Canteens, meeting rooms and small cafés serve coffee from insulated pump pots, often in places with no water connection. They need a tall electric filter coffee machine that staff fill from a jug and start with one switch. It brews the whole fill through a slide-in filter straight into the pot.

Staff are untrained and in a hurry. They will pour too much, spill on top, lean on the machine and start it empty. Surplus water must leave without reaching live parts. No cold water may run into the pot before brewing. Heating must stop by itself when the water is used up, and a dry start must end safely. Water is often hard, so a technician must be able to open the heater for descaling with hand tools. Surfaces are wiped daily and live in steam and coffee splashes.

| Need | Target or limit |
|---|---|
| Yearly volume | 3,000 |
| Factory cost | at most €140 |
| Water brewed per fill | at least 1.9 L |
| Brewing time, 1.9 L from 15 °C | at most 8 min |
| Supply | 230 V socket, 10 A |
| Time to pour in 1.9 L | at most 30 s |
| Pot (given) | foot 140 mm across, 4.5 kg full |
| Height from pot's stand to filter mounting | at least 420 mm |
| Filter (given) | rim 175 mm wide, 6 mm thick; 12 N wet |
| Width / depth with cord entry / height | at most 230 / 480 / 680 mm |
| Empty mass | at most 8 kg |
| Stability, tank full | upright on a 10° slope (safety standard) |
| Pull on cord | 100 N |
| Hand leaning on top | 100 N |

## Design

**Lifting the water without a pump**

I start with the heat. Bringing 1.9 kg from 15 to 100 °C takes 1.9 × 4.19 × 85 = 677 kJ. Eight minutes would need 1,410 W, and the socket allows 2,300 W. I choose 1,800 W, which draws 7.8 A and takes 6.3 minutes before steam losses.

The water must end up above a tall pot. An electric pump would do it, but it adds a bought part, wiring and something else to scale up, all against the €140. The heater is there anyway, so I let its steam bubbles lift slugs of water up a riser pipe.

That decides where the tank goes. Bubbles only lift well if the riser stands deep in water. A tank on the floor of the machine would be best for stability, but near the end of a brew the water would have to climb about half a metre with almost no depth behind it. So the tank sits high, at the back, with the heater below it. Standing it on top of the rear column would add its 138 mm depth to a 604 mm machine and break the 680 mm limit. I hang it inside the column's top instead. With the tank nearly empty, the lift to the pipe's crest is about 175 mm, and the heater's inlet still lies 180 mm below the water.

The tank's pit averages 144 × 118 mm inside and is 130 mm deep to the overflow weir. Less its sloping floor, that is 2.16 L. The outlet pipe's bore crests 44 mm above the weir, so cold water cannot run into the pot. Its mouth is 5 mm above the weir, so it cannot siphon the tank either.

**A heater that notices when it is dry**

The heater is an upright copper tube, 38.1 mm outside, with the element coiled round it and brazed on. The coil covers about 72 mm of the 32.6 mm bore, which gives 0.24 W/mm². Across the 2.35 mm wall that costs about 1.5 K in copper and nearly 40 K in stainless steel. Copper also carries the coil's heat up to the sensor plate, where a 110 °C thermostat and a 216 °C thermal fuse sit in series.

In normal use neither should act. A pressure switch hangs between tank and heater. It opens at 125 mm of water, which is the level of the tank's floor, and closes at 155 mm.

The tube's bottom is a stainless plug with an O-ring, held by two M4 screws through the bracket. It comes out for descaling. Tube, cap, nipples, flange and element are brazed in one furnace run, and the seal's seat is bored afterwards.

**Pot, filter and housing**

The pot stands in a 155 mm recess centred under the outlet. The column's front is 88 mm behind that centre. The filter slides into rails curled from the edges of a sheet carrier; their slot is 7 mm high for the 6 mm rim.

The housing is 304 stainless, because it is wiped and splashed daily. There is about 0.6 m² of it, so 0.91 mm sheet weighs some 4.3 kg. At 1.2 mm it would gain 1.4 kg and take the machine over 8 kg. Strength does not ask for more. A 100 N hand on the funnel ring's front edge, 212 mm in front of the column, puts 21 N·m into the hood's two 83 mm side walls, which is 10 MPa.

At 3,000 a year I don't want stamping dies for this many sheet shapes, so the sheet is laser-cut and folded on a press brake. A single channel 194 mm deep with returned flanges would hit the brake's ram. The column's left wall is therefore a separate piece, lapped on and spot-welded.

Shapes that hold or shed water are worth moulds. Tank, funnel and lid are polypropylene. Base and fascia are flame-retardant ABS, since they carry mains parts. They ask for even walls, draft and cored bosses. Hoses are silicone and the long overflow tube is polyethylene. Switches, lamp, element, terminal, cord and fixings are bought.

**Water where it isn't wanted**

The funnel has 19 strainer holes of 3 mm, 134 mm² in all. They pass 0.065 L/s with only the well full and 0.09 L/s with the bowl full, so 1.9 L takes 21 to 29 s. They also cap what the overflow must handle, at 0.10 L/s with the funnel full to its rim. Surplus crosses the weir into a tube of 15 mm bore, whose spigots narrow to 12 mm, and leaves under the base.

Spills on top stay on the closed top of hood and fascia, and a sponge ring seals the hood's opening. Drips that get behind the fascia land on a small roof over switch and lamp. A leak inside the column leaves through 16 weep holes, and the mains terminal sits 4 mm above the kerbs along the tray's sides.

**Putting it together**

The heater is brazed, bored and closed, then joined to its bracket with thermostat, fuse, pressure switch, elbow and feed hose. That unit is riveted into the column. The base gets its steel plate, six feet, cord entry and terminal. Four steel sleeves drop into its tray, and the column is screwed on through them.

The sleeves are there because the tray is ABS, which may creep under the screws, and these screws are the steel plate's only earth bond. Each sleeve is 8 mm across and as long as the tray is thick, 2 mm, so the clamping force runs through steel from plate to column. On the drawings the tray may be no thicker there than 2 mm and the sleeve no shorter.

Next come the overflow tube, the filter carrier (riveted to the column's front), the tank and the outlet pipe. Fascia, funnel, switch and lamp are fitted to the hood on the bench. The hood drops over four headed washers on the column and slides 10 mm forward to lock. That needs no screws on top, where they would leak. Two screws from below and two behind hold it. The rear panel goes on after the leak test, then the rating label and the lid.

**Against the targets**

- **Volume and cost:** not costed. Parts, assembly and the moulds' share must be priced before release. Steam lift, folded sheet without dies and bought controls serve the €140 at 3,000 a year.
- **Water brewed:** to be tested. The tank holds 2.16 L, which is enough on paper. A pressure switch that opens 10 mm early leaves 0.13 L behind, so 2.0 L should still be brewed.
- **Brewing time:** to be tested. I expect about 6.6 minutes with steam, and under 7.5 with an element 10% weak.
- **Supply:** met, 7.8 A of the socket's 10 A.
- **Pouring time:** to be tested; 29 s at the slow end is close to the 30 s limit. If it runs over, the strainer needs more holes.
- **Pot:** the foot fits with 7 mm to spare at the sides and behind. The 4.5 kg on the ribbed recess is to be tested.
- **Height over the pot's stand:** met, 462 mm to the rails' underside, where 420 mm is asked.
- **Filter:** met. The 175 mm rim has nearly 2 mm of play across the rails, and 12 N stresses the rails by less than 10 MPa, even if it hangs on the edges of their lips.
- **Size:** met, 208 wide, 431 deep with the cord gland and 604 high, within 230, 480 and 680 mm. The funnel's ring overhangs the fascia by 21 mm, which I accept for a wide target to pour into.
- **Mass:** met, 7.0 kg against 8 kg.
- **Stability:** to be tested. I estimate tipping at about 12°. The high tank is what costs the margin.
- **Cord pull:** to be tested. Two buttresses behind the gland see about 9 MPa at their roots.
- **Leaning hand:** to be tested, mainly on the lid.
- **Overfilling, spills and cold water:** the levels are right on paper; all three are to be tested, the overflow at full pouring rate.
- **Shut-off and dry start:** to be tested. The pressure switch may chatter late in a brew; it would then need more than its present 30 mm between off and on. If it sticks closed and the heater is dry, I expect the thermostat to open after about half a minute. In the worst case the fuse opens too, which ends the heating but means a repair. Whether O-ring, hoses and tape stand the heat until then is part of the test.
- **Descaling:** to be tried. It takes a screwdriver, pliers and an M4 screw, but the heater must first come off its bracket.

One more trade-off is mine: the lamp shows that the switch is on, not that the water is heating.

design.py (build123d, millimetres) builds the pieces and their assembly, and ends with product, the parts list, where each made piece names the folder of its shop programs. Its other words: bodies: what moves as one, the first standing still; joins: how the copies of a body hold; joints: a tree, each at 0 in the pose drawn; holds_by: the pair that keeps a setting, or hand, or load; loose: taken away before the rest moves; stops: copies that meet at the end of a range; cables: drawn only; order: each copy with the way it comes from, and how far; show: about six seconds of the product at work; carries: the load of its use; yearly: how many are made in a year; spec: the ratings, loads, sizes and flows of such a product. Part 1 of 2:

FILE: design.py
"""Pour-over filter coffee machine, 230 V 1800 W. The front faces -x; the column's front face is x = 0."""
from math import cos, hypot, radians, sin, tan

from build123d import *


# Sheet and fixings
T, R = 0.91, 1  # housing sheet: thickness, inside radius
BEND = T + R
PLATE_T, PLATE_R = 1.21, 1.3  # stiffening plate, bracket, clamp plate and its spacer
M4_CLEAR, M4_LOOSE, ST35_CLEAR, ST29_CLEAR, RIVET_HOLE, TUBE_PLAY = 4.5, 5, 4.2, 3.4, 3.2, 0.2
CLIP_T, NUT_H, RING_T, LOCK_T = 0.5, 3.2, 0.8, 0.5  # clip nut's leaf, nut, ring terminal, toothed washer
CRIMP_X, CRIMP_L, CRIMP_H = 8, 7, 3.6  # barrel of a ring terminal
STUD_L, EARTH_STUD_L, STUD_COLLAR_D, STUD_COLLAR = 8, 12, 5.5, 0.8  # weld studs ISO 13918 PT
FOOT_D, FOOT_H = 12.7, 5.8
SINK_D, SINK_HEAD = 5.7, 5.5  # 90 degree countersink, and the head of ISO 7050 ST2.9

# Column and hood; heights count from the column's top
COL_W, COL_D, COL_H = 204, 194, 490
HOOD_W, HOOD_H, HOOD_X = 208, 83, -174
LABEL_W, LABEL_H, LABEL_R, LABEL_T, LABEL_Y, LABEL_Z = 65, 37, 3, 0.2, -58.5, -29
LAP = 18  # so deep a channel would hit the brake's ram, so the left wall is lapped on

# Housing joints
FLANGE_Y, FIX_Y = 86, 93  # inner edge of all flanges, and the line of their holes
REAR_X, REAR_W, TONGUE_H, REAR_Z = COL_D + CLIP_T, 198, 22, -456
TONGUE_SCREWS = [(y, -12) for y in (FIX_Y, -FIX_Y)]
REAR_SCREWS = [(y, z) for z in (-45, -430) for y in (FIX_Y, -FIX_Y)]
BOLTS = [(x, y) for x in (25, 165) for y in (FIX_Y, -FIX_Y)]
WASHERS = [(x, y) for x in (12, 178) for y in (FIX_Y, -FIX_Y)]
WASHER_D, WASHER_H, NECK_D, NECK_H, WASHER_LEAD = 10, 3.3, 6, 1, 0.9  # cones above and below the head lead the hood on
KEYHOLE_D, KEYHOLE_W = 11.6, 7.2
HOOK_H, HOOK_RIVETS = 14, [(y, -7.5) for y in (60, -60)]  # the carrier's rear flange, inside the column's front
HOOD_SHIFT, HOOD_NOTCH = 10, (25, 130)  # the hood locks by sliding forward; its flanges clear rivets and tank
EARTH_X, EARTH_Z = 165, -410
HOLDER_X, HOLDER_ZS, HOLDER_EYE = 130, (105 - COL_H, 290 - COL_H), 7.5
HOOD_HOLDER_XS, HOOD_HOLDER_Z, CARRIER_HOLDER = (100, -105), 28, (-20, 66)
SHELF_X, SHELF_W, GROMMET, GROMMET_HOLE = 130, 70, (148, 72), 16

# Base; heights count from the underside of its tray
BASE_WALL, BASE_W, BASE_X, BASE_BOW, BASE_DRAFT = 2, 171, -175, 6, 4.5
SKIRT, SKIRT_END, NOTCH_W, NOTCH_Z = 4.5, -80, 64, 1
DECK_Z, DECK_SLOPE = 32, 3.4
RECESS_X, RECESS_D, RECESS_Z, RECESS_R = -88, 155, 20.5, 0.8
BADGE_W, BADGE_H, BADGE_T, BADGE_EDGE, BADGE_Z = 20, 13, 2.4, 0.6, 12.5

# Under and inside the base
FEET = [(x, side * y) for x, y in ((-160, 68), (16, 80), (183, 86)) for side in (1, -1)]
BASE_SCREWS = [(x, side * y) for x, y in ((-149, 68), (-50, 45)) for side in (1, -1)]  # the front bosses stand by the feet
SLEEVE_D = 8  # steel sleeves through the tray take the clamping force of the column's screws
RIB_T, RIB_H, KERB_Y, KERB_H = 1.1, 6, 81.5, 12
BACK_H, BACK_T, GLAND_Y, GLAND_Z, GLAND_HOLE = 45, 2.4, -18, 24, 16.3  # for an M16 gland
BUTTRESS_Y, BUTTRESS_L, BUTTRESS_H = 18, 22, 34  # these take the cord's pull
TERMINAL, BLOCK_L, BLOCK_W, CRADLE_T = (130, GLAND_Y, 18), 20, 26, 1.3  # the mains terminal stands higher than the kerbs
STAND_RIBS, TRAY_RIBS = ((-135, -100, -65), (22, -22)), ((45, 90, TERMINAL[0]), (55, 0, -55))
DRIP = 3.5  # the drain's nozzle reaches through the plate
WEEP_D, WEEPS = 6, [(x, y) for x in (30, 68, 108, 148) for y in (-68, -27, 27, 68)]  # one in each cell between the tray's ribs

# Fascia and lid
FASCIA_WALL, FASCIA_END, FASCIA_BOW, FASCIA_DRAFT = 2.5, 8, 9, 1.5
WINDOW_W, WINDOW_H, PANEL_X = 170, 41, -175.5
SWITCH_Y, LAMP_Y, CONTROL_Z = -20.5, 57.5, 16.5
ROCKER_W, ROCKER_H, ROCKER_TILT, LENS_D = 24, 8.4, 11, 7
RING_X, RING_R, RING_Z, RING_SLOPE, CONE_WALL = -118, 94, 105, 0.4, 2.15
WALL = 2  # lid and funnel
LID_R, LID_Z, DISH_Z, MOUTH_R = 89.6, 102.5, 94, 35.3
KNOB_R, KNOB_Z, KNOB_CROWN, VENT_D, KNOB_RIBS, KNOB_RIB_T = 34.5, 103.5, 2, 8, 5, 1.7
RAIL_Y, RAIL_R, RAIL_LIP = 91, 3.5, 6  # they take a filter whose rim is 175 wide and up to 6 thick

# Behind the fascia and under the lid
SEAT_X, BEZEL_T, SWITCH_W, SWITCH_H, ROCKER_BACK, LAMP_D = -173.2, 1.2, 27.5, 12, 3, 10
LUG_X, LUG_T, LUG_W, LUG_END, LUG_DRAFT, LUG_YS = -161, 2, 16, -154, 0.55, (72, -72)
RING_GAP, CONE_Z, LAND = 0.4, 45, 0.3  # what runs over the funnel's rim leaves by the gap under the ring
ROOF_END, ROOF_Y, ROOF_Z, ROOF_T, ROOF_FALL = -132, 85, 42.5, 1.9, 6  # sheds drips to both sides of switch and lamp
FUNNEL_R, FUNNEL_Z, RIM_GAP, BOWL_X, BOWL_R, BOWL_Z = 89, 100, 1.3, -104, 60, 55
SEAL_W, SEAL_T, SEAL_GAP = 6.5, 3, 2  # a sponge gasket under the funnel's floor closes the hood's hole
WELL_X, WELL_Y, WELL_R, WELL_Z, STRAINER_D, STRAINER_RINGS = -97, -40, 16, 22, 3, ((0, 1), (5.2, 6), (10.2, 12))
FUNNEL_SCREWS, FUNNEL_FEET = [(BOWL_X, y) for y in (71, -71)], [(-166, y) for y in (50, -50)]

# Tank and water path
TANK_WALL, TANK_X0, TANK_X1, TANK_Y0, TANK_Y1, TANK_DEPTH, SUMP_D = 2.2, 8, 160, -79, 47, 138, 36
TRAY_X0, TRAY_X1, TRAY_Y0, TRAY_Y1, TRAY_R, TRAY_H, TRAY_DRAFT = TANK_X0 - 3, 191, TANK_Y0 - 3, TANK_Y1 + 3, 9, 30, 0.75
NOSE_X, NOSE_Y, FALL = -94, -15, 2.5
EAR_X, EAR_W, EAR_T, EAR_END, EAR_YS = 115, 24, 2.4, 5.5, (60, -FIX_Y)
COVER_T, COVER_Z, COVER_INSET, COVER_HOLE = 1, 27, TANK_WALL + 0.2, 2 * WELL_R + 5
COVER_RIBS = [(x, y) for x in (25, 155) for y in (TRAY_Y0 + 3, TRAY_Y1 - 3)] + [(-60, TRAY_Y0 + 3), (-60, NOSE_Y - 3)]
WEIR_Z, WEIR_W, WEIR_L = -6, 28, 30  # the full level lies below the outlet's mouth, so the pipe can't siphon
DRAIN_X, DRAIN_Y, DRAIN_SPIGOT, TUNDISH_D, TUNDISH_Z = 174, 15, 15.6, 24.5, -36
FEED_X, FEED_Z, FEED_SPIGOT, SPIGOT_L, SPIGOT_WALL = 55, -TANK_DEPTH - 8, 11, 20, 1.5
FEED_BEAD, RISER_BEAD, BEAD_L = 11.5, 13.8, 5  # the hose clips sit behind these beads
FEED_BORE, FEED_D, RISER_BORE, RISER_D, DRAIN_BORE, DRAIN_D = 10, 15, 12, 16, 15, 18
PIPE_D, PIPE_WALL, PIPE_R, PIPE_LEAD, CREST_Z, PIPE_END = 12.7, 0.9, 25.4, 0.4, 44, -25
PIPE_TIP, DRIP_GAP = -T, 1  # the mouth is flush with the carrier, and stands free in its hole
OUTLET_X, CLAMP_L, CLAMP_W, OUTLET_SEAT = RECESS_X, 56, 26, 18.2  # for an O-ring 15 x 1.5
STUDS = [(OUTLET_X + x, 0) for x in (-20, 20)]
SENSOR_Z, SENSOR_NECK = -261, 25  # the pressure switch hangs 125 under the tank's floor

# Heater, with heights from the bracket's foot
HEATER_Y, HEATER_Z, BRACKET_W, BRACKET_TOE = 68, -336, 70, 26
TAPE_T, TAPE_H = 1.1, 19  # holds the bracket's foot to the wall
BRACKET_WEB = COL_W / 2 - T - TAPE_T - HEATER_Y
RIVETS = [(FEED_X + x, FIX_Y) for x in (-15, 15)]
TUBE_D, TUBE_BORE, TUBE_Z, TUBE_L, SEAT_D, SEAT_L, SEAT_LEAD = 38.1, 32.6, 2.3, 115, 33.7, 11, 1.5
STEP_D, CAP_D, BRAZE_PLAY = 37.3, 35, 0.1  # flange and coil each slide onto a step of the tube, as far as its shoulder; the cap lies in a rebate
COLLAR_D, COLLAR_H, PLUG_D, PLUG_H, PLUG_LEAD = 36.8, 2, 33.5, 11, 1
GROOVE_D, GROOVE_W, GROOVE_Z = 30.5, 2.7, 5  # for an O-ring 30 x 2
PULL_L, PULL_DRILL, PULL_DEPTH = 5, 3.3, 7  # an M4 screw in this hole draws the bottom out for descaling
FLANGE_D, FLANGE_T, HEATER_SCREWS = 49, 6.35, [(-26, 0), (26, 0)]
SENSE_T, SENSE_R = 2.28, 2.5  # cap and sensor plate; copper leads the coil's heat to thermostat and fuse
TAB_X, TAB_W, TAB_H, STAT_Z, FUSE_X, FUSE_D = 28, 26, 26, 16, 3.2, 6
INLET_D, INLET_Z, OUTLET_D, OUTLET_COLLAR = 10.6, 20, 12.9, 5
INLET = dict(d=INLET_D, bore=8, bead=FEED_BEAD, collar_d=12.7, collar=8, pilot=3.5)
OUTLET = dict(d=OUTLET_D, bore=10.5, bead=RISER_BEAD, collar_d=15.875, collar=OUTLET_COLLAR, pilot=2 * SENSE_T)
SHEATH_D, COIL_PITCH, COIL_TURNS, COIL_Z, COIL_LEG = 8.5, 13, 5.5, 35, 36
ELBOW_OUT, HOSE_CLIP_IN = 40, 10  # each hose clip sits this far from its hose's end

BASE_Z = FOOT_H + PLATE_T
TOP_Z = BASE_Z + BASE_WALL + COL_H
BACK_X = COL_D - 0.2 - BACK_T / 2
FLOOR_Z = HOOD_H + SEAL_GAP  # underside of the funnel's floor
CAP_Z, STEP_L, COIL_STOP = TUBE_Z + TUBE_L, FLANGE_T - TUBE_Z, COIL_Z - TUBE_Z - 1.8
FEED_HOSE_Z, RISER_HOSE_Z = SENSOR_Z + SENSOR_NECK, HEATER_Z + CAP_Z + SENSE_T + OUTLET_COLLAR
FEED_L, RISER_L, DRAIN_L = FEED_Z - FEED_HOSE_Z, PIPE_END + SPIGOT_L - RISER_HOSE_Z, COL_H + TUNDISH_Z - 2
ELBOW_UP = SENSOR_Z - SENSOR_NECK - HEATER_Z - INLET_Z
PIPE_PATH = [(OUTLET_X, 0, PIPE_TIP), (OUTLET_X, 0, CREST_Z), (OUTLET_X + HEATER_Y, HEATER_Y, CREST_Z), (FEED_X, HEATER_Y, CREST_Z), (FEED_X, HEATER_Y, PIPE_END)]
ABOVE, BELOW, FRONT, BEHIND, LEFT, RIGHT = (0, 0, 1), (0, 0, -1), (-1, 0, 0), (1, 0, 0), (0, 1, 0), (0, -1, 0)
UP, DOWN, ON_EDGE = (Align.CENTER, Align.CENTER, Align.MIN), (Align.CENTER, Align.CENTER, Align.MAX), (Align.CENTER, Align.MIN)
CUT, COMMON = Mode.SUBTRACT, Mode.INTERSECT


# Features

def bent(*corners, t=T, r=R):
    """Section of a bent sheet. The corners lie on its outside, and it turns squarely left at each."""
    points = [Vector(corner) for corner in corners]
    with BuildSketch() as section:
        with BuildLine():
            here = points[0]
            for corner in points[1:-1]:
                leg = Line(here, corner + (here - corner).normalized() * (r + t))
                here = JernArc(leg @ 1, leg % 1, r + t, 90) @ 1
            Line(here, points[-1])
            offset(amount=t, side=Side.LEFT)
        make_face()
    return section.sketch


def span(x0, x1, y0, y1, z0, z1):
    return Solid.make_box(x1 - x0, y1 - y0, z1 - z0, Plane((x0, y0, z0)))


def post(x, y, z, d, height, draft=0.5):
    """A drafted boss or cored hole, d across at z; a negative height hangs down."""
    return Solid.make_cone(d / 2, d / 2 - abs(height) * tan(radians(draft)), abs(height), Plane((x, y, z), z_dir=(0, 0, height)))


def rib(x, y, z, length, width, height, draft=0.5):
    with BuildPart() as part:
        with BuildSketch(Plane.XY.offset(z)), Locations((x, y)):
            Rectangle(length, width)
        extrude(amount=height, taper=draft)
    return part.part


def holes(plane, points, d, reach=BEND):
    return [Solid.make_cylinder(d / 2, 2 * reach, Plane(plane.from_local_coords((*p, -reach)), z_dir=plane.z_dir)) for p in points]


def tube(d, bore, length):
    with BuildPart() as part:
        with BuildSketch():
            Circle(d / 2)
            Circle(bore / 2, mode=CUT)
        extrude(amount=length)
    return part.part


def turned(*points):
    with BuildPart() as part:
        with BuildSketch(Plane.XZ):
            Polygon(*points, align=None)
        revolve(axis=Axis.Z)
    return part.part


def spigot(d, bead):
    """The outline of a hose's seat from its root at z = 0, with the bead and its lead-in."""
    crest = SPIGOT_L - BEAD_L + 1
    return [(d / 2, 0), (d / 2, crest - 1), (bead / 2, crest), (bead / 2, crest + 1), (d / 2 - 0.2, SPIGOT_L)]


def nipple(d, bore, bead, collar_d, collar, pilot):
    """Its pilot is brazed into a hole, up to the collar at z = 0."""
    seat = [(r, collar + z) for r, z in spigot(d, bead)]
    return turned((bore / 2, -pilot), (d / 2, -pilot), (d / 2, 0), (collar_d / 2, 0), (collar_d / 2, collar), *seat, (bore / 2, collar + SPIGOT_L))


# Housing

def flanged_wall():
    """The column's left wall with its top, bottom and rear flange."""
    w = COL_W / 2
    with BuildPart() as part:
        with BuildSketch(Plane.YZ.offset(BEND + 1)):
            add(bent((FLANGE_Y, -COL_H), (w, -COL_H), (w, 0), (FLANGE_Y, 0)))
        extrude(amount=COL_D - 2 * BEND - 2)
        with BuildSketch(Plane.XY.offset(-BEND)):
            add(bent((COL_D, FLANGE_Y), (COL_D, w), (BEND + 1, w)))
        extrude(amount=2 * BEND - COL_H)
        add(holes(Plane.XY, WASHERS, RIVET_HOLE), mode=CUT)
        add(holes(Plane.XY.offset(-COL_H), BOLTS, M4_CLEAR), mode=CUT)
        add(holes(Plane.YZ.offset(COL_D), TONGUE_SCREWS + REAR_SCREWS, ST35_CLEAR), mode=CUT)
    return part.part


def make_column():
    w = COL_W / 2
    notch = BASE_W / 2 + 0.3 - (SKIRT + BASE_WALL) * tan(radians(BASE_DRAFT))
    with BuildPart() as part:
        add(flanged_wall().mirror(Plane.XZ))
        with BuildSketch(Plane.XY.offset(-BEND)):
            add(bent((LAP, w - T), (0, w - T), (0, -w), (LAP, -w)))
        extrude(amount=2 * BEND - COL_H)
        add(span(0, T, BEND + 1 - w, w - BEND - 1 - T, -COL_H, BEND - COL_H))
        with BuildSketch(Plane.YZ), Locations((0, -COL_H)):  # notch over the base
            Trapezoid(2 * notch, DECK_Z - BASE_WALL + 0.4, 90 - BASE_DRAFT, align=ON_EDGE)
        extrude(amount=T, mode=CUT)
        add(holes(Plane.XY, [(EAR_X, EAR_YS[1])], ST35_CLEAR), mode=CUT)
        add(holes(Plane.YZ, HOOK_RIVETS, RIVET_HOLE), mode=CUT)
    return part.part


def make_column_wall():
    with BuildPart() as part:
        add(flanged_wall())
        with BuildSketch(), Locations((SHELF_X, EAR_YS[0] - (FIX_Y - FLANGE_Y))):  # shelf for the tank
            RectangleRounded(SHELF_W, FIX_Y - EAR_YS[0] + 3, 2, align=ON_EDGE)
        extrude(amount=-T)
        add(holes(Plane.XY, RIVETS, RIVET_HOLE), mode=CUT)
        add(holes(Plane.XY, [(EAR_X, EAR_YS[0])], ST35_CLEAR), mode=CUT)
        add(holes(Plane.XY, [GROMMET], GROMMET_HOLE), mode=CUT)
    return part.part


def make_hood():
    w, back = HOOD_W / 2, REAR_X + T
    with BuildPart() as part:
        with BuildSketch(Plane.YZ.offset(HOOD_X)):
            add(bent((FLANGE_Y, 0), (w, 0), (w, HOOD_H), (-w, HOOD_H), (-w, 0), (-FLANGE_Y, 0)))
        extrude(amount=back - BEND - 0.5 - HOOD_X)
        add(span(COL_D - 5, back, w - T, w, BEND + 0.5, HOOD_H - BEND - 0.5))
        add(span(LUG_X - LUG_W / 2, LUG_X + LUG_W / 2, LUG_YS[0] - LUG_W / 2, FLANGE_Y, 0, T))  # tab for the fascia's screw
        mirror(about=Plane.XZ)
        with BuildSketch(Plane.XZ):  # rear wall with its tongue
            add(bent((back, -TONGUE_H), (back, HOOD_H), (COL_D - 5, HOOD_H)))
        extrude(amount=REAR_W / 2, both=True)
        add(span(REAR_X, back, T + 0.3 - w, w - T - 0.3, 0, HOOD_H - BEND - 1))
        with BuildSketch():  # keyholes and notches in the flanges
            with Locations(*[(x - HOOD_SHIFT, y) for x, y in WASHERS]):
                Circle(KEYHOLE_D / 2)
                with Locations((HOOD_SHIFT / 2, 0)):
                    SlotCenterToCenter(HOOD_SHIFT, KEYHOLE_W)
            with Locations((sum(HOOD_NOTCH) / 2, 0)):
                RectangleRounded(HOOD_NOTCH[1] - HOOD_NOTCH[0], 2 * (FIX_Y + EAR_END) + 1, 3)
        extrude(amount=T, mode=CUT)
        add(holes(Plane.XY, [(LUG_X, y) for y in LUG_YS], M4_CLEAR), mode=CUT)
        add(holes(Plane.XY.offset(HOOD_H), [(BOWL_X, 0)], 2 * BOWL_R + 1), mode=CUT)
        add(holes(Plane.XY.offset(HOOD_H), FUNNEL_SCREWS, ST29_CLEAR), mode=CUT)
        add(holes(Plane.YZ.offset(back), TONGUE_SCREWS, ST35_CLEAR), mode=CUT)
    return part.part


def make_rear_panel():
    with BuildPart() as part:
        with BuildSketch(Plane.YZ):
            with Locations((0, REAR_Z)):
                RectangleRounded(REAR_W, -TONGUE_H - 0.5 - REAR_Z, 2, align=ON_EDGE)
            with Locations(*REAR_SCREWS):
                Circle(ST35_CLEAR / 2, mode=CUT)
        extrude(amount=T)
    return part.part


def make_filter_carrier():
    curl, front = RAIL_R + T, PANEL_X + BEND + 1
    with BuildPart() as part:
        with BuildSketch(Plane.YZ.offset(front)), Locations((0, -curl)):  # plate with both rails curled under
            SlotOverall(2 * RAIL_Y, 2 * curl)
            SlotOverall(2 * (RAIL_Y - T), 2 * RAIL_R, mode=CUT)
            Rectangle(2 * (RAIL_Y - curl - RAIL_LIP), 2 * curl, align=(Align.CENTER, Align.MAX), mode=CUT)
        extrude(amount=-front - 0.5)
        with BuildSketch(Plane.XZ):  # control panel
            add(bent((PANEL_X, WINDOW_H - 0.7), (PANEL_X, -T), (front + 5, -T)))
        extrude(amount=WINDOW_W / 2 - 0.5, both=True)
        with BuildSketch(Plane.XZ):  # rear flange
            add(bent((2 * T, -HOOK_H), (2 * T, 0), (-5, 0)))
        extrude(amount=FLANGE_Y - 4, both=True)
        with BuildSketch(Plane.YZ.offset(PANEL_X)):
            with Locations((SWITCH_Y, CONTROL_Z)):
                RectangleRounded(ROCKER_W + 2, ROCKER_H + 1.6, 0.5)
            with Locations((LAMP_Y, CONTROL_Z)):
                Circle(LENS_D / 2 + 0.8)
        extrude(amount=T, mode=CUT)
        add(holes(Plane.XY, [(OUTLET_X, 0)], PIPE_D + 2 * DRIP_GAP), mode=CUT)
        add(holes(Plane.YZ.offset(T), HOOK_RIVETS, RIVET_HOLE), mode=CUT)
        with Locations(*[Plane((LUG_X, y, -T), z_dir=BELOW) for y in LUG_YS]):  # the screws' heads lie clear of the filter
            CounterSinkHole(M4_CLEAR / 2, SINK_D / 2, T, 90)
    return part.part


def make_centring_washer():
    bore, neck, head = RIVET_HOLE / 2, NECK_D / 2, WASHER_D / 2
    return turned((bore, 0), (neck, 0), (neck, NECK_H), (head, NECK_H + WASHER_LEAD), (head, WASHER_H - WASHER_LEAD), (head - WASHER_LEAD, WASHER_H), (bore, WASHER_H))


def make_rating_label():  # left unprinted
    with BuildPart() as part:
        with BuildSketch():
            RectangleRounded(LABEL_W, LABEL_H, LABEL_R)
        extrude(amount=LABEL_T)
    return part.part


# Base

def pot_stand(inset=0):
    """The front of the base with its recess, or the room under it."""
    w = BASE_W / 2
    with BuildPart() as recess:
        with BuildSketch(Plane.XY.offset(RECESS_Z + 15)), Locations((RECESS_X - 60, 0)):  # open to the front
            SlotCenterToCenter(120, RECESS_D + 1 + 2 * inset)
        extrude(amount=-15 - inset, taper=2)
        fillet(recess.faces().sort_by(Axis.Z)[0].edges(), RECESS_R + inset)
    with BuildPart() as part:
        with BuildSketch(Plane.XY.offset(-SKIRT)):
            with BuildLine():
                Polyline((BASE_X, w), (6, w), (6, -w), (BASE_X, -w))
                ThreePointArc((BASE_X, -w), (BASE_X - BASE_BOW, 0), (BASE_X, w))
            make_face()
            offset(amount=-inset)
        extrude(amount=BACK_H, taper=BASE_DRAFT)
        split(bisect_by=Plane.XY.offset(DECK_Z).rotated((0, -DECK_SLOPE, 0)).offset(-inset), keep=Keep.BOTTOM)
        fillet(part.edges().filter_by(lambda edge: edge.center().Z > 0), 0.5 if inset else 0.8)
        add(recess.part, mode=CUT)
    return part.part


def skirt_cuts():
    """Where the skirt stops short of the table: behind its step, and in the middle of the front."""
    return [rib(SKIRT_END + COL_D, 0, -SKIRT, 2 * COL_D, 1.5 * COL_W, SKIRT + NOTCH_Z, 3), rib(BASE_X - 20, 0, -SKIRT, 60, NOTCH_W, SKIRT + NOTCH_Z, 3)]

def make_base():
    roof, middle, length, seat = RECESS_Z - BASE_WALL, COL_D / 2 + 1, COL_D - 4, TERMINAL[2] - BASE_WALL
    with BuildPart() as part:
        add(pot_stand())
        add(skirt_cuts(), mode=CUT)
        with BuildSketch():  # the column stands on this tray
            RectangleRounded(COL_D, COL_W, BEND, align=(Align.MIN, Align.CENTER))
        extrude(amount=BASE_WALL)
        add([rib(middle, y, BASE_WALL, length, BASE_WALL, KERB_H) for y in (KERB_Y, -KERB_Y)])  # kerbs, rear wall and ribs
        add(rib(BACK_X, 0, BASE_WALL, BACK_T, 2 * FLANGE_Y - 1, BACK_H - BASE_WALL))
        add([rib(x, 0, BASE_WALL, RIB_T, 2 * KERB_Y, RIB_H) for x in TRAY_RIBS[0]] + [rib(middle, y, BASE_WALL, length, RIB_T, RIB_H) for y in TRAY_RIBS[1]])
        add(pot_stand(BASE_WALL), mode=CUT)
        add([rib(x, 0, roof, RIB_T, RECESS_D - 15, -RIB_H) for x in STAND_RIBS[0]] + [rib(RECESS_X - 7, y, roof, RECESS_D - 10, RIB_T, -RIB_H) for y in STAND_RIBS[1]])
        add([post(x, y, roof, 7.4, -roof) for x, y in BASE_SCREWS])  # screw bosses
        add([post(x, y, 0, 2.9, roof, 0.3) for x, y in BASE_SCREWS], mode=CUT)
        add([rib(BACK_X - BUTTRESS_L / 2, GLAND_Y + y, BASE_WALL, BUTTRESS_L, 1.4, BUTTRESS_H) for y in (BUTTRESS_Y, -BUTTRESS_Y)])  # buttresses and the terminal's cradle
        add([post(*TERMINAL[:2], BASE_WALL, 6.5, seat), rib(*TERMINAL[:2], BASE_WALL, CRADLE_T, BLOCK_W + 1.6, seat)])
        add([rib(TERMINAL[0], GLAND_Y + side * (BLOCK_W / 2 + 0.8), BASE_WALL, BLOCK_L, CRADLE_T, seat + 4) for side in (1, -1)])
        add(post(*TERMINAL, 2.3, -seat, 0.3), mode=CUT)
        add([post(DRAIN_X, DRAIN_Y, z, DRAIN_SPIGOT, height) for z, height in ((BASE_WALL, SPIGOT_L), (0, -DRIP))])  # for a tube of bore 15
        add(post(DRAIN_X, DRAIN_Y, -DRIP, DRAIN_SPIGOT - 2 * SPIGOT_WALL, DRIP + BASE_WALL + SPIGOT_L), mode=CUT)
        add(holes(Plane.XY, BOLTS, SLEEVE_D + TUBE_PLAY, BASE_WALL), mode=CUT)
        add(holes(Plane.XY, WEEPS, WEEP_D, BASE_WALL), mode=CUT)  # a leak runs out under the machine
        add(holes(Plane.YZ.offset(BACK_X), [(GLAND_Y, GLAND_Z)], GLAND_HOLE), mode=CUT)
    return part.part


def make_stiffening_plate():
    front, rear = BASE_W / 2 - 7.5, COL_W / 2 - 2.5
    half = [(BASE_X + 5, front), (-8, front), (14, rear), (COL_D - 2, rear)]
    with BuildPart() as part:
        with BuildSketch() as sketch:
            Polygon(*[(x, -y) for x, y in half], *half[::-1], align=None)
            fillet(sketch.vertices(), 4)
            for points, d in ((BOLTS, M4_LOOSE), (BASE_SCREWS, ST35_CLEAR), (WEEPS, 2 * WEEP_D), ([(DRAIN_X, DRAIN_Y)], 24)):
                with Locations(*points):
                    Circle(d / 2, mode=CUT)
        extrude(amount=PLATE_T)
    return part.part


def make_badge():
    with BuildPart() as part:
        with BuildSketch():
            Rectangle(BADGE_W, BADGE_H)
        extrude(amount=BADGE_EDGE, taper=2)
        extrude(part.faces().sort_by(Axis.Z)[-1], amount=BADGE_T - BADGE_EDGE, taper=52)
    return part.part


# Fascia, funnel and lid

def ring_r(z):
    return RING_R + LAND - RING_SLOPE * (RING_Z - z)


def cone(inset, z0, z1):
    """The cone of the fascia's ring, or one inside it."""
    return Solid.make_cone(ring_r(z0) - inset, ring_r(z1) - inset, z1 - z0, Plane((RING_X, 0, z0)))


def upright(radius, z0, z1):
    return Solid.make_cylinder(radius, z1 - z0, Plane((RING_X, 0, z0)))


def ring_bore():
    """The inside of the ring, down to the fascia's closed top. It ends in an upright land over the hood."""
    land = upright(ring_r(HOOD_H) - CONE_WALL + 0.4, HOOD_H, HOOD_H + 2)
    return cone(CONE_WALL, HOOD_H, RING_Z) + land


def under_ring():
    """The room for the hood, which the ring just clears."""
    with BuildPart() as part:
        with BuildSketch(Plane.XZ):
            Polygon((HOOD_X - 4, 0), (0, 0), (0, HOOD_H + RING_GAP), (ROOF_END, HOOD_H + RING_GAP), (HOOD_X, HOOD_H), (HOOD_X - 4, HOOD_H - 1), align=None)
        extrude(amount=RING_R, both=True)
    return part.part


def chin_room(wall):
    """The room in the cone where it stands out of the front, below the fascia's top."""
    top = Plane((HOOD_X, 0, HOOD_H - 0.7 * wall)).rotated((0, -LUG_DRAFT, 0))
    return cone(wall, CONE_Z, HOOD_H).split(top, Keep.BOTTOM)


def bowed_front(inset=0):
    """The fascia's front, or the room behind it."""
    radius = ((HOOD_W / 2) ** 2 + FASCIA_BOW**2) / (2 * FASCIA_BOW)
    with BuildPart() as part:
        with BuildSketch(Plane.YZ.offset(HOOD_X)), Locations((0, HOOD_H / 2)):
            RectangleRounded(HOOD_W - 2 * inset, HOOD_H - 2 * inset, max(2.6 - inset, 1.3))
        extrude(amount=-FASCIA_END - FASCIA_BOW - 1, taper=FASCIA_DRAFT)
        with Locations((HOOD_X - FASCIA_END - FASCIA_BOW + radius, 0, 0)):
            Cylinder(radius - inset, 3 * HOOD_H, mode=COMMON)
        fillet(part.faces().sort_by(Axis.X)[0].edges(), 0.6 if inset else 1.5)
    return part.part


def window(grow=0):
    """The recess that the control panel stands in."""
    with BuildPart() as part:
        with BuildSketch(Plane.YZ.offset(SEAT_X - 20)):
            RectangleRounded(WINDOW_W + 1 + 2 * grow, 2 * (WINDOW_H + 0.5 + grow), 1.5 + grow)
        extrude(amount=20 + grow, taper=FASCIA_DRAFT)
    return part.part


def make_fascia():
    root, eaves = SEAT_X + FASCIA_WALL - 0.5, ROOF_Z - ROOF_Y * tan(radians(ROOF_FALL))
    with BuildPart() as part:
        add(cone(0, CONE_Z, RING_Z) & upright(RING_R, 0, RING_Z))
        add(under_ring(), mode=CUT)
        add(bowed_front())
        add(bowed_front(FASCIA_WALL), mode=CUT)
        add(window(FASCIA_WALL) & (bowed_front(1) + span(HOOD_X, 0, -RING_R, RING_R, T + 0.3, HOOD_H)))  # seat of switch and lamp
        add(window(), mode=CUT)
        add([ring_bore(), chin_room(CONE_WALL)], mode=CUT)
        with BuildSketch(Plane.YZ.offset(root)):  # roof over switch and lamp
            Polygon((-ROOF_Y, eaves - ROOF_T), (0, ROOF_Z - ROOF_T), (ROOF_Y, eaves - ROOF_T), (ROOF_Y, eaves), (0, ROOF_Z), (-ROOF_Y, eaves), align=None)
        extrude(amount=ROOF_END - root, taper=LUG_DRAFT)
        with BuildSketch(Plane.YZ.offset(HOOD_X)), Locations((0, HOOD_H / 2)), GridLocations(HOOD_W - 3.6, 0, 2, 1):  # tongues inside the hood
            Rectangle(1.4, HOOD_H - 10)
        extrude(amount=7, taper=1)
        with BuildSketch(Plane.YZ.offset(root)), Locations(*[(y, T + CLIP_T + LUG_T / 2) for y in LUG_YS]):  # forked lugs for the clip nuts
            Rectangle(LUG_W, LUG_T + 2 * (LUG_X - root) * tan(radians(LUG_DRAFT)))
        extrude(amount=LUG_END - root, taper=LUG_DRAFT)
        with BuildSketch(), Locations(*[(LUG_END, y) for y in LUG_YS]):
            Trapezoid(ST29_CLEAR + 1.4, LUG_END - LUG_X + 2, 87, rotation=90, align=ON_EDGE)
        extrude(amount=5, mode=CUT)
        with BuildSketch(Plane.YZ.offset(SEAT_X)):  # cut-outs of switch and lamp
            with Locations((SWITCH_Y, CONTROL_Z)):
                Rectangle(SWITCH_W + 0.2, SWITCH_H + 0.2)
            with Locations((LAMP_Y, CONTROL_Z)):
                Circle(LAMP_D / 2 + 0.1)
        extrude(amount=FASCIA_WALL, mode=CUT)
    return part.part


def funnel_body(inset=0):
    """Rim, bowl and well, or the room in them."""
    bowl = post(BOWL_X, 0, FLOOR_Z + 3, 2 * (BOWL_R - inset), -42, 2).split(Plane.XY.offset(BOWL_Z + inset).rotated((2, 0, 0)))  # its floor falls to the well
    well = post(WELL_X, WELL_Y, BOWL_Z + 5, 2 * (WELL_R - inset), WELL_Z + inset - BOWL_Z - 5, 1)
    rim = cone(CONE_WALL + RIM_GAP + inset * CONE_WALL / WALL, FLOOR_Z + inset, FUNNEL_Z)
    with BuildPart() as part:
        add([cup.fillet(3 - inset, cup.faces().sort_by(Axis.Z)[0].edges()) for cup in (bowl, well, rim)])
    return part.part


def make_funnel():
    with BuildPart() as part:
        add([funnel_body(), upright(FUNNEL_R, FUNNEL_Z - WALL, FUNNEL_Z)])  # the lid rests on the flange
        add(funnel_body(WALL), mode=CUT)
        add([post(x, y, FLOOR_Z + WALL, 6.2, 7.5, 1) for x, y in FUNNEL_SCREWS])
        add([post(x, y, FLOOR_Z, d, -SEAL_GAP, 1) for points, d in ((FUNNEL_SCREWS, 6.2), (FUNNEL_FEET, 2.5)) for x, y in points])  # they set the gasket's squeeze
        add([post(x, y, HOOD_H, 2.35, 9.8, 0.3) for x, y in FUNNEL_SCREWS], mode=CUT)
        with BuildSketch(Plane((WELL_X, WELL_Y, WELL_Z))):
            for radius, count in STRAINER_RINGS:
                with PolarLocations(radius, count):
                    Circle(STRAINER_D / 2)
        extrude(amount=WALL, mode=CUT)
    return part.part


def make_funnel_seal():  # drawn unsqueezed
    return tube(2 * (BOWL_R + SEAL_W), 2 * BOWL_R, SEAL_T)


def under_lid():
    """The room below knob and dish, up to the middle of their walls."""
    return turned((0, 0), (LID_R - 1, 0), (LID_R - 1, LID_Z - 1.5), ((LID_R + MOUTH_R) / 2, DISH_Z + 2.3), (MOUTH_R + 0.08, DISH_Z - 0.1),
                  (KNOB_R - 0.08, KNOB_Z - WALL + 0.1), (KNOB_R / 2, KNOB_Z + 0.5), (0, KNOB_Z + 1))


def make_lid():
    rise = LID_Z - DISH_Z
    drop = (LID_R**2 - MOUTH_R**2 - rise**2) / (2 * rise)  # from the dish's centre of curvature to its rim
    crown = KNOB_R**2 / (2 * KNOB_CROWN)
    dish, knob = (LID_Z + drop, hypot(LID_R, drop) + WALL, MOUTH_R, LID_R), (KNOB_Z + KNOB_CROWN - crown, crown, VENT_D / 2, KNOB_R)
    with BuildPart() as part:
        for centre, radius, inner, outer in (dish, knob):
            with BuildSketch(Plane.XZ):
                with Locations((0, centre)):
                    Circle(radius)
                    Circle(radius - WALL, mode=CUT)
                with Locations(((inner + outer) / 2, DISH_Z)):
                    Rectangle(outer - inner, 40, mode=COMMON)
            revolve(axis=Axis.Z)
        with BuildSketch(Plane.XZ):  # seat and skirt in the funnel
            with Locations((LID_R, FUNNEL_Z)):
                Rectangle(4, 1.5, align=(Align.MAX, Align.MIN))
            with Locations((LID_R - 9.5, FUNNEL_Z)):
                Trapezoid(1.4, 8, 89, rotation=180, align=ON_EDGE)
            with Locations((MOUTH_R + 2, DISH_Z)):  # drip ring that carries the ribs
                Trapezoid(1.8, 10, 89, rotation=180, align=ON_EDGE)
        revolve(axis=Axis.Z)
        add(Pos(0, 0, FUNNEL_Z - 1) * tube(2 * LID_R + 2, 2 * (LID_R - 5.2), 1), mode=CUT)
        blade = rib(23, 0, KNOB_Z + 1, 30, KNOB_RIB_T, DISH_Z - KNOB_Z - 10) & under_lid()
        with PolarLocations(0, KNOB_RIBS):
            add(blade)
    return part.part


# Tank and water path

def tray_outline(inset):
    with BuildSketch() as sketch:
        with BuildLine():
            FilletPolyline((NOSE_X, TRAY_Y0), (TRAY_X1, TRAY_Y0), (TRAY_X1, TRAY_Y1), (TRAY_X0, TRAY_Y1), (TRAY_X0, NOSE_Y), (NOSE_X, NOSE_Y), radius=TRAY_R)
            JernArc((NOSE_X, NOSE_Y), (-1, 0), (NOSE_Y - TRAY_Y0) / 2, 180)
        make_face()
        offset(amount=-inset)
    return sketch.sketch


def under_tray(lift=0):
    """All that lies below the tray's floor, which rises along the nose."""
    with BuildPart() as part:
        with BuildSketch(Plane.XZ):
            Polygon((-200, lift + 203 * tan(radians(FALL))), (-200, -200), (260, -200), (260, lift), (3, lift), align=None)
        extrude(amount=160, both=True)
    return part.part


def tank_pit(inset=0):
    """The deep part of the tank, or the room in it. Its floor falls to the sump from all sides."""
    floor = inset - TANK_DEPTH
    with BuildPart() as part:
        with BuildSketch(Plane.XY.offset(inset)), Locations(((TANK_X0 + TANK_X1) / 2, (TANK_Y0 + TANK_Y1) / 2)):
            RectangleRounded(TANK_X1 - TANK_X0 - 2 * inset, TANK_Y1 - TANK_Y0 - 2 * inset, 12 - inset)
        extrude(amount=-TANK_DEPTH - 5, taper=1.5)
        with Locations((FEED_X, 0, floor)):
            add(turned((0, 0), (10, 0), (TANK_X1, TANK_X1 * tan(radians(FALL))), (TANK_X1, TANK_DEPTH), (0, TANK_DEPTH)), mode=COMMON)
        fillet(part.faces().filter_by(GeomType.CONE).sort_by(Axis.Z)[0].outer_wire().edges(), 6 - inset)
        sump = post(FEED_X, 0, floor + 4, SUMP_D - 2 * inset, FEED_Z + inset - floor - 4, 3)
        add(sump.fillet(4 - inset, sump.faces().sort_by(Axis.Z)[0].edges()))
    return part.part


def overflow(inset=0):
    """The channel behind the pit, whose floor is the weir, and the cone that feeds the overflow tube; or the room in them."""
    floor, wall = WEIR_Z - TANK_WALL + inset, inset / TANK_WALL * SPIGOT_WALL
    with BuildPart() as part:
        with BuildSketch(Plane.XY.offset(inset)), Locations((DRAIN_X - WEIR_L / 2, DRAIN_Y)):
            SlotCenterToCenter(WEIR_L, WEIR_W - 2 * inset)
        extrude(amount=floor - inset, taper=1.5)
        with Locations((DRAIN_X, DRAIN_Y, TUNDISH_Z)):
            Cone(DRAIN_SPIGOT / 2 - wall, TUNDISH_D / 2 - wall, floor - TUNDISH_Z, align=UP)
    return part.part


def make_tank():
    with BuildPart() as room:
        with BuildSketch(Plane.XY.offset(TRAY_H)):
            add(tray_outline(TANK_WALL - TRAY_H * tan(radians(TRAY_DRAFT))))
        extrude(amount=-TRAY_H, taper=TRAY_DRAFT)
        add(under_tray(TANK_WALL), mode=CUT)
    with BuildPart() as part:
        extrude(tray_outline(0), amount=TRAY_H, taper=TRAY_DRAFT)
        add(room.part, mode=CUT)
        add([rib(x, y, 1, 1.4, 4, COVER_Z - 1) for x, y in COVER_RIBS])
        add(under_tray(), mode=CUT)
        add([tank_pit(), overflow()])
        add([tank_pit(TANK_WALL), overflow(TANK_WALL)], mode=CUT)
        add(span(EAR_X - EAR_W / 2, EAR_X + EAR_W / 2, TRAY_Y1 - 1, EAR_YS[0] + EAR_END, CLIP_T, CLIP_T + EAR_T))
        add(span(EAR_X - EAR_W / 2, EAR_X + EAR_W / 2, EAR_YS[1] - EAR_END, TRAY_Y0 + 1, CLIP_T, CLIP_T + EAR_T))
        add(holes(Plane.XY, [(EAR_X, y) for y in EAR_YS], ST35_CLEAR, 2 * EAR_T), mode=CUT)
        with Locations(Plane((FEED_X, 0, FEED_Z), z_dir=BELOW)):  # for a hose of bore 10; the low bead strips from the mould
            add(turned((0, 0), (FEED_SPIGOT / 2 + 0.15, 0), *spigot(FEED_SPIGOT, FEED_BEAD)[1:], (0, SPIGOT_L)))
        add(post(FEED_X, 0, FEED_Z + TANK_WALL, FEED_SPIGOT - 2 * SPIGOT_WALL, -SPIGOT_L - TANK_WALL), mode=CUT)
        add(post(DRAIN_X, DRAIN_Y, TUNDISH_Z, DRAIN_SPIGOT, -SPIGOT_L))  # for a tube of bore 15
        add(post(DRAIN_X, DRAIN_Y, TUNDISH_Z, DRAIN_SPIGOT - 2 * SPIGOT_WALL, -SPIGOT_L), mode=CUT)
    return part.part


def make_tank_cover():
    with BuildPart() as part:
        with BuildSketch():
            add(tray_outline(COVER_INSET))
            with Locations((WELL_X + HOOD_SHIFT / 2, WELL_Y)):
                SlotCenterToCenter(HOOD_SHIFT, COVER_HOLE, mode=CUT)
        extrude(amount=COVER_T)
    return part.part


def make_outlet_pipe():  # the riser hose stands on the boiler's collar, so it can't slide off this end
    with BuildPart() as part:
        with BuildLine() as path:
            FilletPolyline(*PIPE_PATH, radius=PIPE_R)
        with BuildSketch(Plane(PIPE_PATH[0])):
            Circle(PIPE_D / 2)
            Circle(PIPE_D / 2 - PIPE_WALL, mode=CUT)
        sweep(path=path.line)
        chamfer([end.outer_wire().edge() for end in part.faces().filter_by(Plane.XY)], PIPE_LEAD)
    return part.part


def outlet_plate(middle, ends):
    with BuildPart() as part:
        with BuildSketch():
            RectangleRounded(CLAMP_L, CLAMP_W, 4)
            Circle(middle / 2, mode=CUT)
            with Locations(*[(x - OUTLET_X, y) for x, y in STUDS]):
                Circle(ends / 2, mode=CUT)
        extrude(amount=PLATE_T)
    return part.part


def make_clamp_plate():
    return outlet_plate(PIPE_D + TUBE_PLAY, M4_LOOSE)


def make_seal_spacer():  # the outlet O-ring's groove
    return outlet_plate(OUTLET_SEAT, STUD_COLLAR_D + 1)


def make_feed_hose():
    return tube(FEED_D, FEED_BORE, FEED_L)


def make_riser_hose():
    return tube(RISER_D, RISER_BORE, RISER_L)


def make_overflow_tube():
    return tube(DRAIN_D, DRAIN_BORE, DRAIN_L)


def elbow_bores():
    """The two bores of the elbow, mitred at its corner."""
    mitre = Plane((0, 0, 0), z_dir=(0, -1, 1))
    return [holes(Plane((0, 0, 0), z_dir=way), [(0, 0)], FEED_BORE, 2 * ELBOW_OUT)[0].split(mitre, keep) for way, keep in ((ABOVE, Keep.TOP), (LEFT, Keep.BOTTOM))]


def make_elbow():
    with BuildPart() as part:
        Sphere(FEED_D / 2 + 1.5, rotation=(45, 0, 0))
        Cylinder(FEED_D / 2, ELBOW_UP, align=UP)
        Cylinder(FEED_D / 2, ELBOW_OUT, rotation=(-90, 0, 0), align=UP)
        add(elbow_bores(), mode=CUT)
    return part.part


# Heater

def make_heater_bracket():
    top = -T - HEATER_Z
    with BuildPart() as part:
        with BuildSketch(Plane.YZ):
            add(bent((-BRACKET_TOE, -PLATE_T), (BRACKET_WEB, -PLATE_T), (BRACKET_WEB, top), (FLANGE_Y - HEATER_Y, top), t=PLATE_T, r=PLATE_R))
        extrude(amount=BRACKET_W / 2, both=True)
        add(holes(Plane.XY, HEATER_SCREWS, M4_CLEAR), mode=CUT)
        add(holes(Plane.XY.offset(top), [(x - FEED_X, y - HEATER_Y) for x, y in RIVETS], RIVET_HOLE), mode=CUT)
    return part.part

def make_heater_tube():
    outer, step, rebate, seat, bore = TUBE_D / 2, STEP_D / 2, (CAP_D + TUBE_PLAY) / 2, SEAT_D / 2, TUBE_BORE / 2
    with BuildPart() as part:
        add(turned((seat + 0.5, 0), (step, 0), (step, STEP_L), (outer, STEP_L), (outer, COIL_STOP), (step, COIL_STOP), (step, TUBE_L - SEAT_LEAD), (step - 0.4, TUBE_L),
                   (rebate, TUBE_L), (rebate, TUBE_L - SENSE_T), (bore, TUBE_L - SENSE_T), (bore, SEAT_L), (seat, SEAT_L), (seat, SEAT_LEAD)))
        add(holes(Plane.XZ.offset(outer), [(0, INLET_Z - TUBE_Z)], INLET_D + BRAZE_PLAY, 6), mode=CUT)
    return part.part


def make_heater_flange():
    with BuildPart() as part:
        with BuildSketch():
            Circle(FLANGE_D / 2)
            SlotCenterToCenter(2 * HEATER_SCREWS[1][0], 16)
            Circle((STEP_D + TUBE_PLAY) / 2, mode=CUT)
            with Locations(*HEATER_SCREWS):
                Circle(2, mode=CUT)  # M4
        extrude(amount=FLANGE_T)
    return part.part


def make_heater_cap():
    return tube(CAP_D, OUTLET_D + TUBE_PLAY, SENSE_T)


def make_sensor_plate():
    with BuildPart() as part:
        Cylinder(TUBE_D / 2, SENSE_T, align=UP)
        with BuildSketch(Plane.XZ):  # the thermostat sits on this tab
            add(bent((0, 0), (TAB_X, 0), (TAB_X, TAB_H), t=SENSE_T, r=SENSE_R))
        extrude(amount=TAB_W / 2, both=True)
        Hole((OUTLET_D + TUBE_PLAY) / 2)
        add(holes(Plane.YZ.offset(TAB_X), [(0, STAT_Z)], M4_CLEAR, SENSE_T), mode=CUT)
    return part.part


def make_heater_bottom():
    plug, groove, core = PLUG_D / 2, GROOVE_D / 2, PULL_DRILL / 2
    pull_hole = [(0, PULL_DEPTH + core * tan(radians(31))), (core, PULL_DEPTH), (core, PULL_L), (2, PULL_L), (2, 0)]  # M4
    return turned(*pull_hole, (COLLAR_D / 2, 0), (COLLAR_D / 2, COLLAR_H), (plug, COLLAR_H), (plug, GROOVE_Z), (groove, GROOVE_Z), (groove, GROOVE_Z + GROOVE_W),
                  (plug, GROOVE_Z + GROOVE_W), (plug, PLUG_H - PLUG_LEAD), (plug - 0.5, PLUG_H), (0, PLUG_H))


def make_heater_inlet():  # for a hose of bore 10
    return nipple(**INLET)


def make_heater_outlet():  # for a hose of bore 12
    return nipple(**OUTLET)


# Bought parts, drawn by their outsides; apart from the rocker and the lamp's lens

def tabs(x):
    """Two flat tabs 6.3 x 0.8."""
    return [span(x, x + 8, y - 0.4, y + 0.4, -3.15, 3.15) for y in (5, -5)]


def element_path():
    coil = Pos(0, 0, COIL_Z) * Rot(0, 0, 90) * Edge.make_helix(COIL_PITCH, COIL_PITCH * COIL_TURNS, (STEP_D + BRAZE_PLAY + SHEATH_D) / 2)
    return Wire([Edge.make_line(coil @ 0 - (coil % 0) * COIL_LEG, coil @ 0), coil, Edge.make_line(coil @ 1, coil @ 1 + (coil % 1) * COIL_LEG)])


def make_heating_element():
    path = element_path()
    with BuildPart() as part:
        with BuildSketch(Plane(path @ 0, z_dir=path % 0)):
            Circle(SHEATH_D / 2)
        sweep(path=path)
        with Locations(Plane(path @ 0, z_dir=-(path % 0)), Plane(path @ 1, z_dir=path % 1)):  # terminal pins
            Cylinder(1.3, 16)
    return part.part


def make_thermostat():
    with BuildPart() as part:
        Cylinder(8, 12, rotation=(0, 90, 0), align=UP)
        Cylinder(2, 8, rotation=(0, 90, 0), align=DOWN)
        add(tabs(12))
    return part.part


def make_thermal_fuse():
    height = SENSE_T + FUSE_D / 2 - STAT_Z
    with BuildPart() as part:
        add(span(-CLIP_T, 0, -5, 5, height, 5))
        add(holes(Plane.YZ, [(0, 0)], 4.3), mode=CUT)
        with Locations(Location((-FUSE_X, 0, height), (90, 0, 0))):
            Cylinder(FUSE_D / 2, 24)
            Cylinder(0.7, 32)
    return part.part


def make_pressure_switch():
    with BuildPart() as part:
        Cylinder(21, 18, rotation=(0, 90, 0))
        Cylinder(FEED_SPIGOT / 2 + 1, 2 * SENSOR_NECK)
        with Locations(Pos(0, 0, SENSOR_NECK), Plane((0, 0, -SENSOR_NECK), z_dir=BELOW)):  # for hoses of bore 10
            add(turned((0, 0), *spigot(FEED_SPIGOT, FEED_BEAD), (0, SPIGOT_L)))
        Hole(4)
        add([span(9, 22, -12, 12, -10, 10), *tabs(22)])
    return part.part


def make_mains_switch():
    floor = ROCKER_BACK * cos(radians(ROCKER_TILT)) + ((ROCKER_W / 2) ** 2 - ROCKER_BACK**2) ** 0.5 * sin(radians(ROCKER_TILT))
    with BuildPart() as part:
        for grow, depth in ((3, -BEZEL_T), (0, 18)):
            with BuildSketch(Plane.YZ):
                Rectangle(SWITCH_W + grow, SWITCH_H + grow)
            extrude(amount=depth)
        with BuildSketch():  # snap arms
            Polygon((FASCIA_WALL, SWITCH_W / 2 + 0.5), (FASCIA_WALL, 0), (9, 0), (9, SWITCH_W / 2), align=None)
            mirror(about=Plane.XZ)
        extrude(amount=3, both=True)
        add(span(-BEZEL_T, floor, -ROCKER_W / 2 - 0.3, ROCKER_W / 2 + 0.3, -ROCKER_H / 2 - 0.2, ROCKER_H / 2 + 0.2), mode=CUT)
        Cylinder(0.85, ROCKER_H + 2.4, mode=CUT)
        add(tabs(18))
    return part.part


def make_rocker():
    with BuildPart() as part:
        Cylinder(ROCKER_W / 2, ROCKER_H)
        add(span(-4.7, ROCKER_BACK, -ROCKER_W, ROCKER_W, -ROCKER_H, ROCKER_H), mode=COMMON)
        Cylinder(0.75, ROCKER_H + 2)
    return part.part


def make_signal_lamp():
    lens, body = LENS_D / 2, LAMP_D / 2
    with BuildPart() as part:
        add(turned((0, -26), (body - 0.5, -26), (body, -8), (body + 0.4, -FASCIA_WALL), (body, -FASCIA_WALL), (body, 0), (body + 1, 0), (body + 1, BEZEL_T), (lens, BEZEL_T), (lens, 2.5), (0, 2.8)))
        with Locations((2.5, 0, -26), (-2.5, 0, -26)):
            Box(0.8, 4.8, 7, align=DOWN)
    return part.part


def make_terminal_block():
    with BuildPart() as part:
        Box(BLOCK_L, BLOCK_W, 9, align=UP)
        with Locations((0, 8.5, 9), (0, -8.5, 9)):
            Box(BLOCK_L, 9, 6, align=UP)
        Hole(1.6)
    return part.part


def make_cable_gland():
    with BuildPart() as part:
        add(turned((0, -8), (8, -8), (8, 0), (7.6, 0), (7.6, 5.5), (10.6, 5.5), (10.6, 19), (7.6, 25), (0, 25)))
        with BuildSketch():
            RegularPolygon(9.5, 6, major_radius=False)
        extrude(amount=3.5)
        Hole(4.25)
    return part.part


def make_mains_plug():  # without its earth clips
    with BuildPart() as part:
        add(turned((0, 0), (18, 0), (18, 18), (14, 34), (6, 42), (6, 55), (0, 55)))
        with GridLocations(19, 0, 2, 1):
            Cylinder(2.4, 19, align=DOWN)
    return part.part


def make_clip_nut(grip, d):
    reach = FIX_Y - FLANGE_Y + 0.1
    with BuildPart() as part:
        add(span(-reach - CLIP_T, 5, -5.5, 5.5, -grip - CLIP_T, CLIP_T))
        add(span(-reach, 5, -5.5, 5.5, -grip, 0), mode=CUT)
        with Locations((0, 0, -grip)):
            Cylinder(d / 2 + 1, 2.5, align=DOWN)
        Hole(d / 2)
        Cylinder(d / 2 + 0.4, CLIP_T, align=UP, mode=CUT)
    return part.part


def make_screw(d, length, head, height, point):
    with BuildPart() as part:
        add(turned((0, -length), (d / 2 - min(point, 0.4 * d), -length), (d / 2, point - length), (d / 2, 0), (head / 2, 0), (head / 2, height / 2), (head / 3, height), (0, height)))
        with Locations((0, 0, height)), PolarLocations(0, 2, angular_range=180):
            Box(head / 2, d / 5, height / 2, align=DOWN, mode=CUT)
    return part.part


def make_carrier_screw():
    with BuildPart() as part:
        add(turned((0, -9.5), (0.3, -9.5), (1.45, -7.2), (1.45, 1.45 - SINK_HEAD / 2), (SINK_HEAD / 2, 0), (0, 0)))
        with PolarLocations(0, 2, angular_range=180):
            Box(SINK_HEAD / 2, 0.6, 1, align=DOWN, mode=CUT)
    return part.part


def make_nut(d, flats, height, sides=6):
    with BuildPart() as part:
        with BuildSketch():
            RegularPolygon(flats / 2, sides, major_radius=False)
            Circle(d / 2, mode=CUT)
        extrude(amount=height)
    return part.part


def make_rivet(grip):
    return turned((0, -grip - 1.8), (1.6, -grip - 1.3), (2.6, -grip), (1.5, -grip), (1.5, 0), (2.6, 0), (1.6, 1.3), (0, 1.8))


def make_weld_stud(length):
    return turned((0, 0), (STUD_COLLAR_D / 2, 0), (STUD_COLLAR_D / 2, STUD_COLLAR), (2, STUD_COLLAR), (2, length), (0, length))


def make_hose_clip(d):
    with BuildPart() as part:
        Cylinder(d / 2 + 0.7, 7)
        with PolarLocations(d / 2 + 2, 2, -30, 120):  # ears for the pliers
            Box(6, 0.7, 4)
        Hole(d / 2)
    return part.part


def make_grommet():
    groove = GROMMET_HOLE / 2
    return turned((6, -T - 2), (groove + 2, -T - 2), (groove + 2, -T), (groove, -T), (groove, 0), (groove + 2, 0), (groove + 2, 2), (6, 2))


def make_ring_terminal():
    with BuildPart() as part:
        with BuildSketch():
            Circle(4)
            Rectangle(10, 4, align=(Align.MIN, Align.CENTER))
            Circle(2.15, mode=CUT)
        extrude(amount=RING_T)
        add(span(CRIMP_X, CRIMP_X + CRIMP_L, -2, 2, 0, CRIMP_H))
    return part.part


def make_cable_holder():
    with BuildPart() as part:
        Box(20, 20, 2, align=UP)
        with BuildSketch(Plane.YZ), Locations((0, HOLDER_EYE)):
            Circle(6.5)
            Circle(5, mode=CUT)
            Rectangle(3, 7, align=ON_EDGE, mode=CUT)
        extrude(amount=5, both=True)
    return part.part


def make_o_ring(bore, cord):
    with BuildPart() as part:
        Torus((bore + cord) / 2, cord / 2)
    return part.part


def make_foot():
    return turned((0, -FOOT_H), (FOOT_D / 2 - 1, -FOOT_H), (FOOT_D / 2, 0), (0, 0))


# Assembly

def facing(point, way, x=None):
    return Location(Plane(point, x_dir=x, z_dir=way))


BASE, HEAD = Pos(0, 0, BASE_Z), Pos(0, 0, TOP_Z)
HEATER = HEAD * Pos(FEED_X, HEATER_Y, HEATER_Z)
SENSE = HEATER * Pos(0, 0, CAP_Z)
ELBOW, FEED = HEAD * Pos(FEED_X, 0, HEATER_Z + INLET_Z), HEAD * Pos(FEED_X, 0, FEED_HOSE_Z)
RISER, DRAIN = HEAD * Pos(FEED_X, HEATER_Y, RISER_HOSE_Z), HEAD * Pos(DRAIN_X, DRAIN_Y, 1 - COL_H)
STAT, SENSOR, BLOCK = SENSE * Pos(TAB_X, 0, STAT_Z), HEAD * Pos(FEED_X, 0, SENSOR_Z), BASE * Pos(TERMINAL)
SWITCH, LAMP = HEAD * Pos(SEAT_X, SWITCH_Y, CONTROL_Z), HEAD * facing((SEAT_X, LAMP_Y, CONTROL_Z), FRONT, LEFT)
EARTH = HEAD * facing((EARTH_X, COL_W / 2 - T, EARTH_Z), RIGHT, BELOW)
GLAND, PLUG = BASE * Pos(BACK_X, GLAND_Y, GLAND_Z), facing((270, 120, 18), RIGHT, BEHIND)
GLAND_SEAT = BACK_T / 2 - (GLAND_Z - 11 - BASE_WALL) * tan(radians(0.5))
STACK = RING_T + LOCK_T + NUT_H  # one earth lead on its stud
PAD_Z = 2 * PLATE_T  # top of the clamp plate
BADGE_X = BASE_X - BASE_BOW + (SKIRT + BADGE_Z) * tan(radians(BASE_DRAFT))

if __name__ == "__main__":
    washer, foot, stud, ring, holder = make_centring_washer(), make_foot(), make_weld_stud(STUD_L), make_ring_terminal(), make_cable_holder()
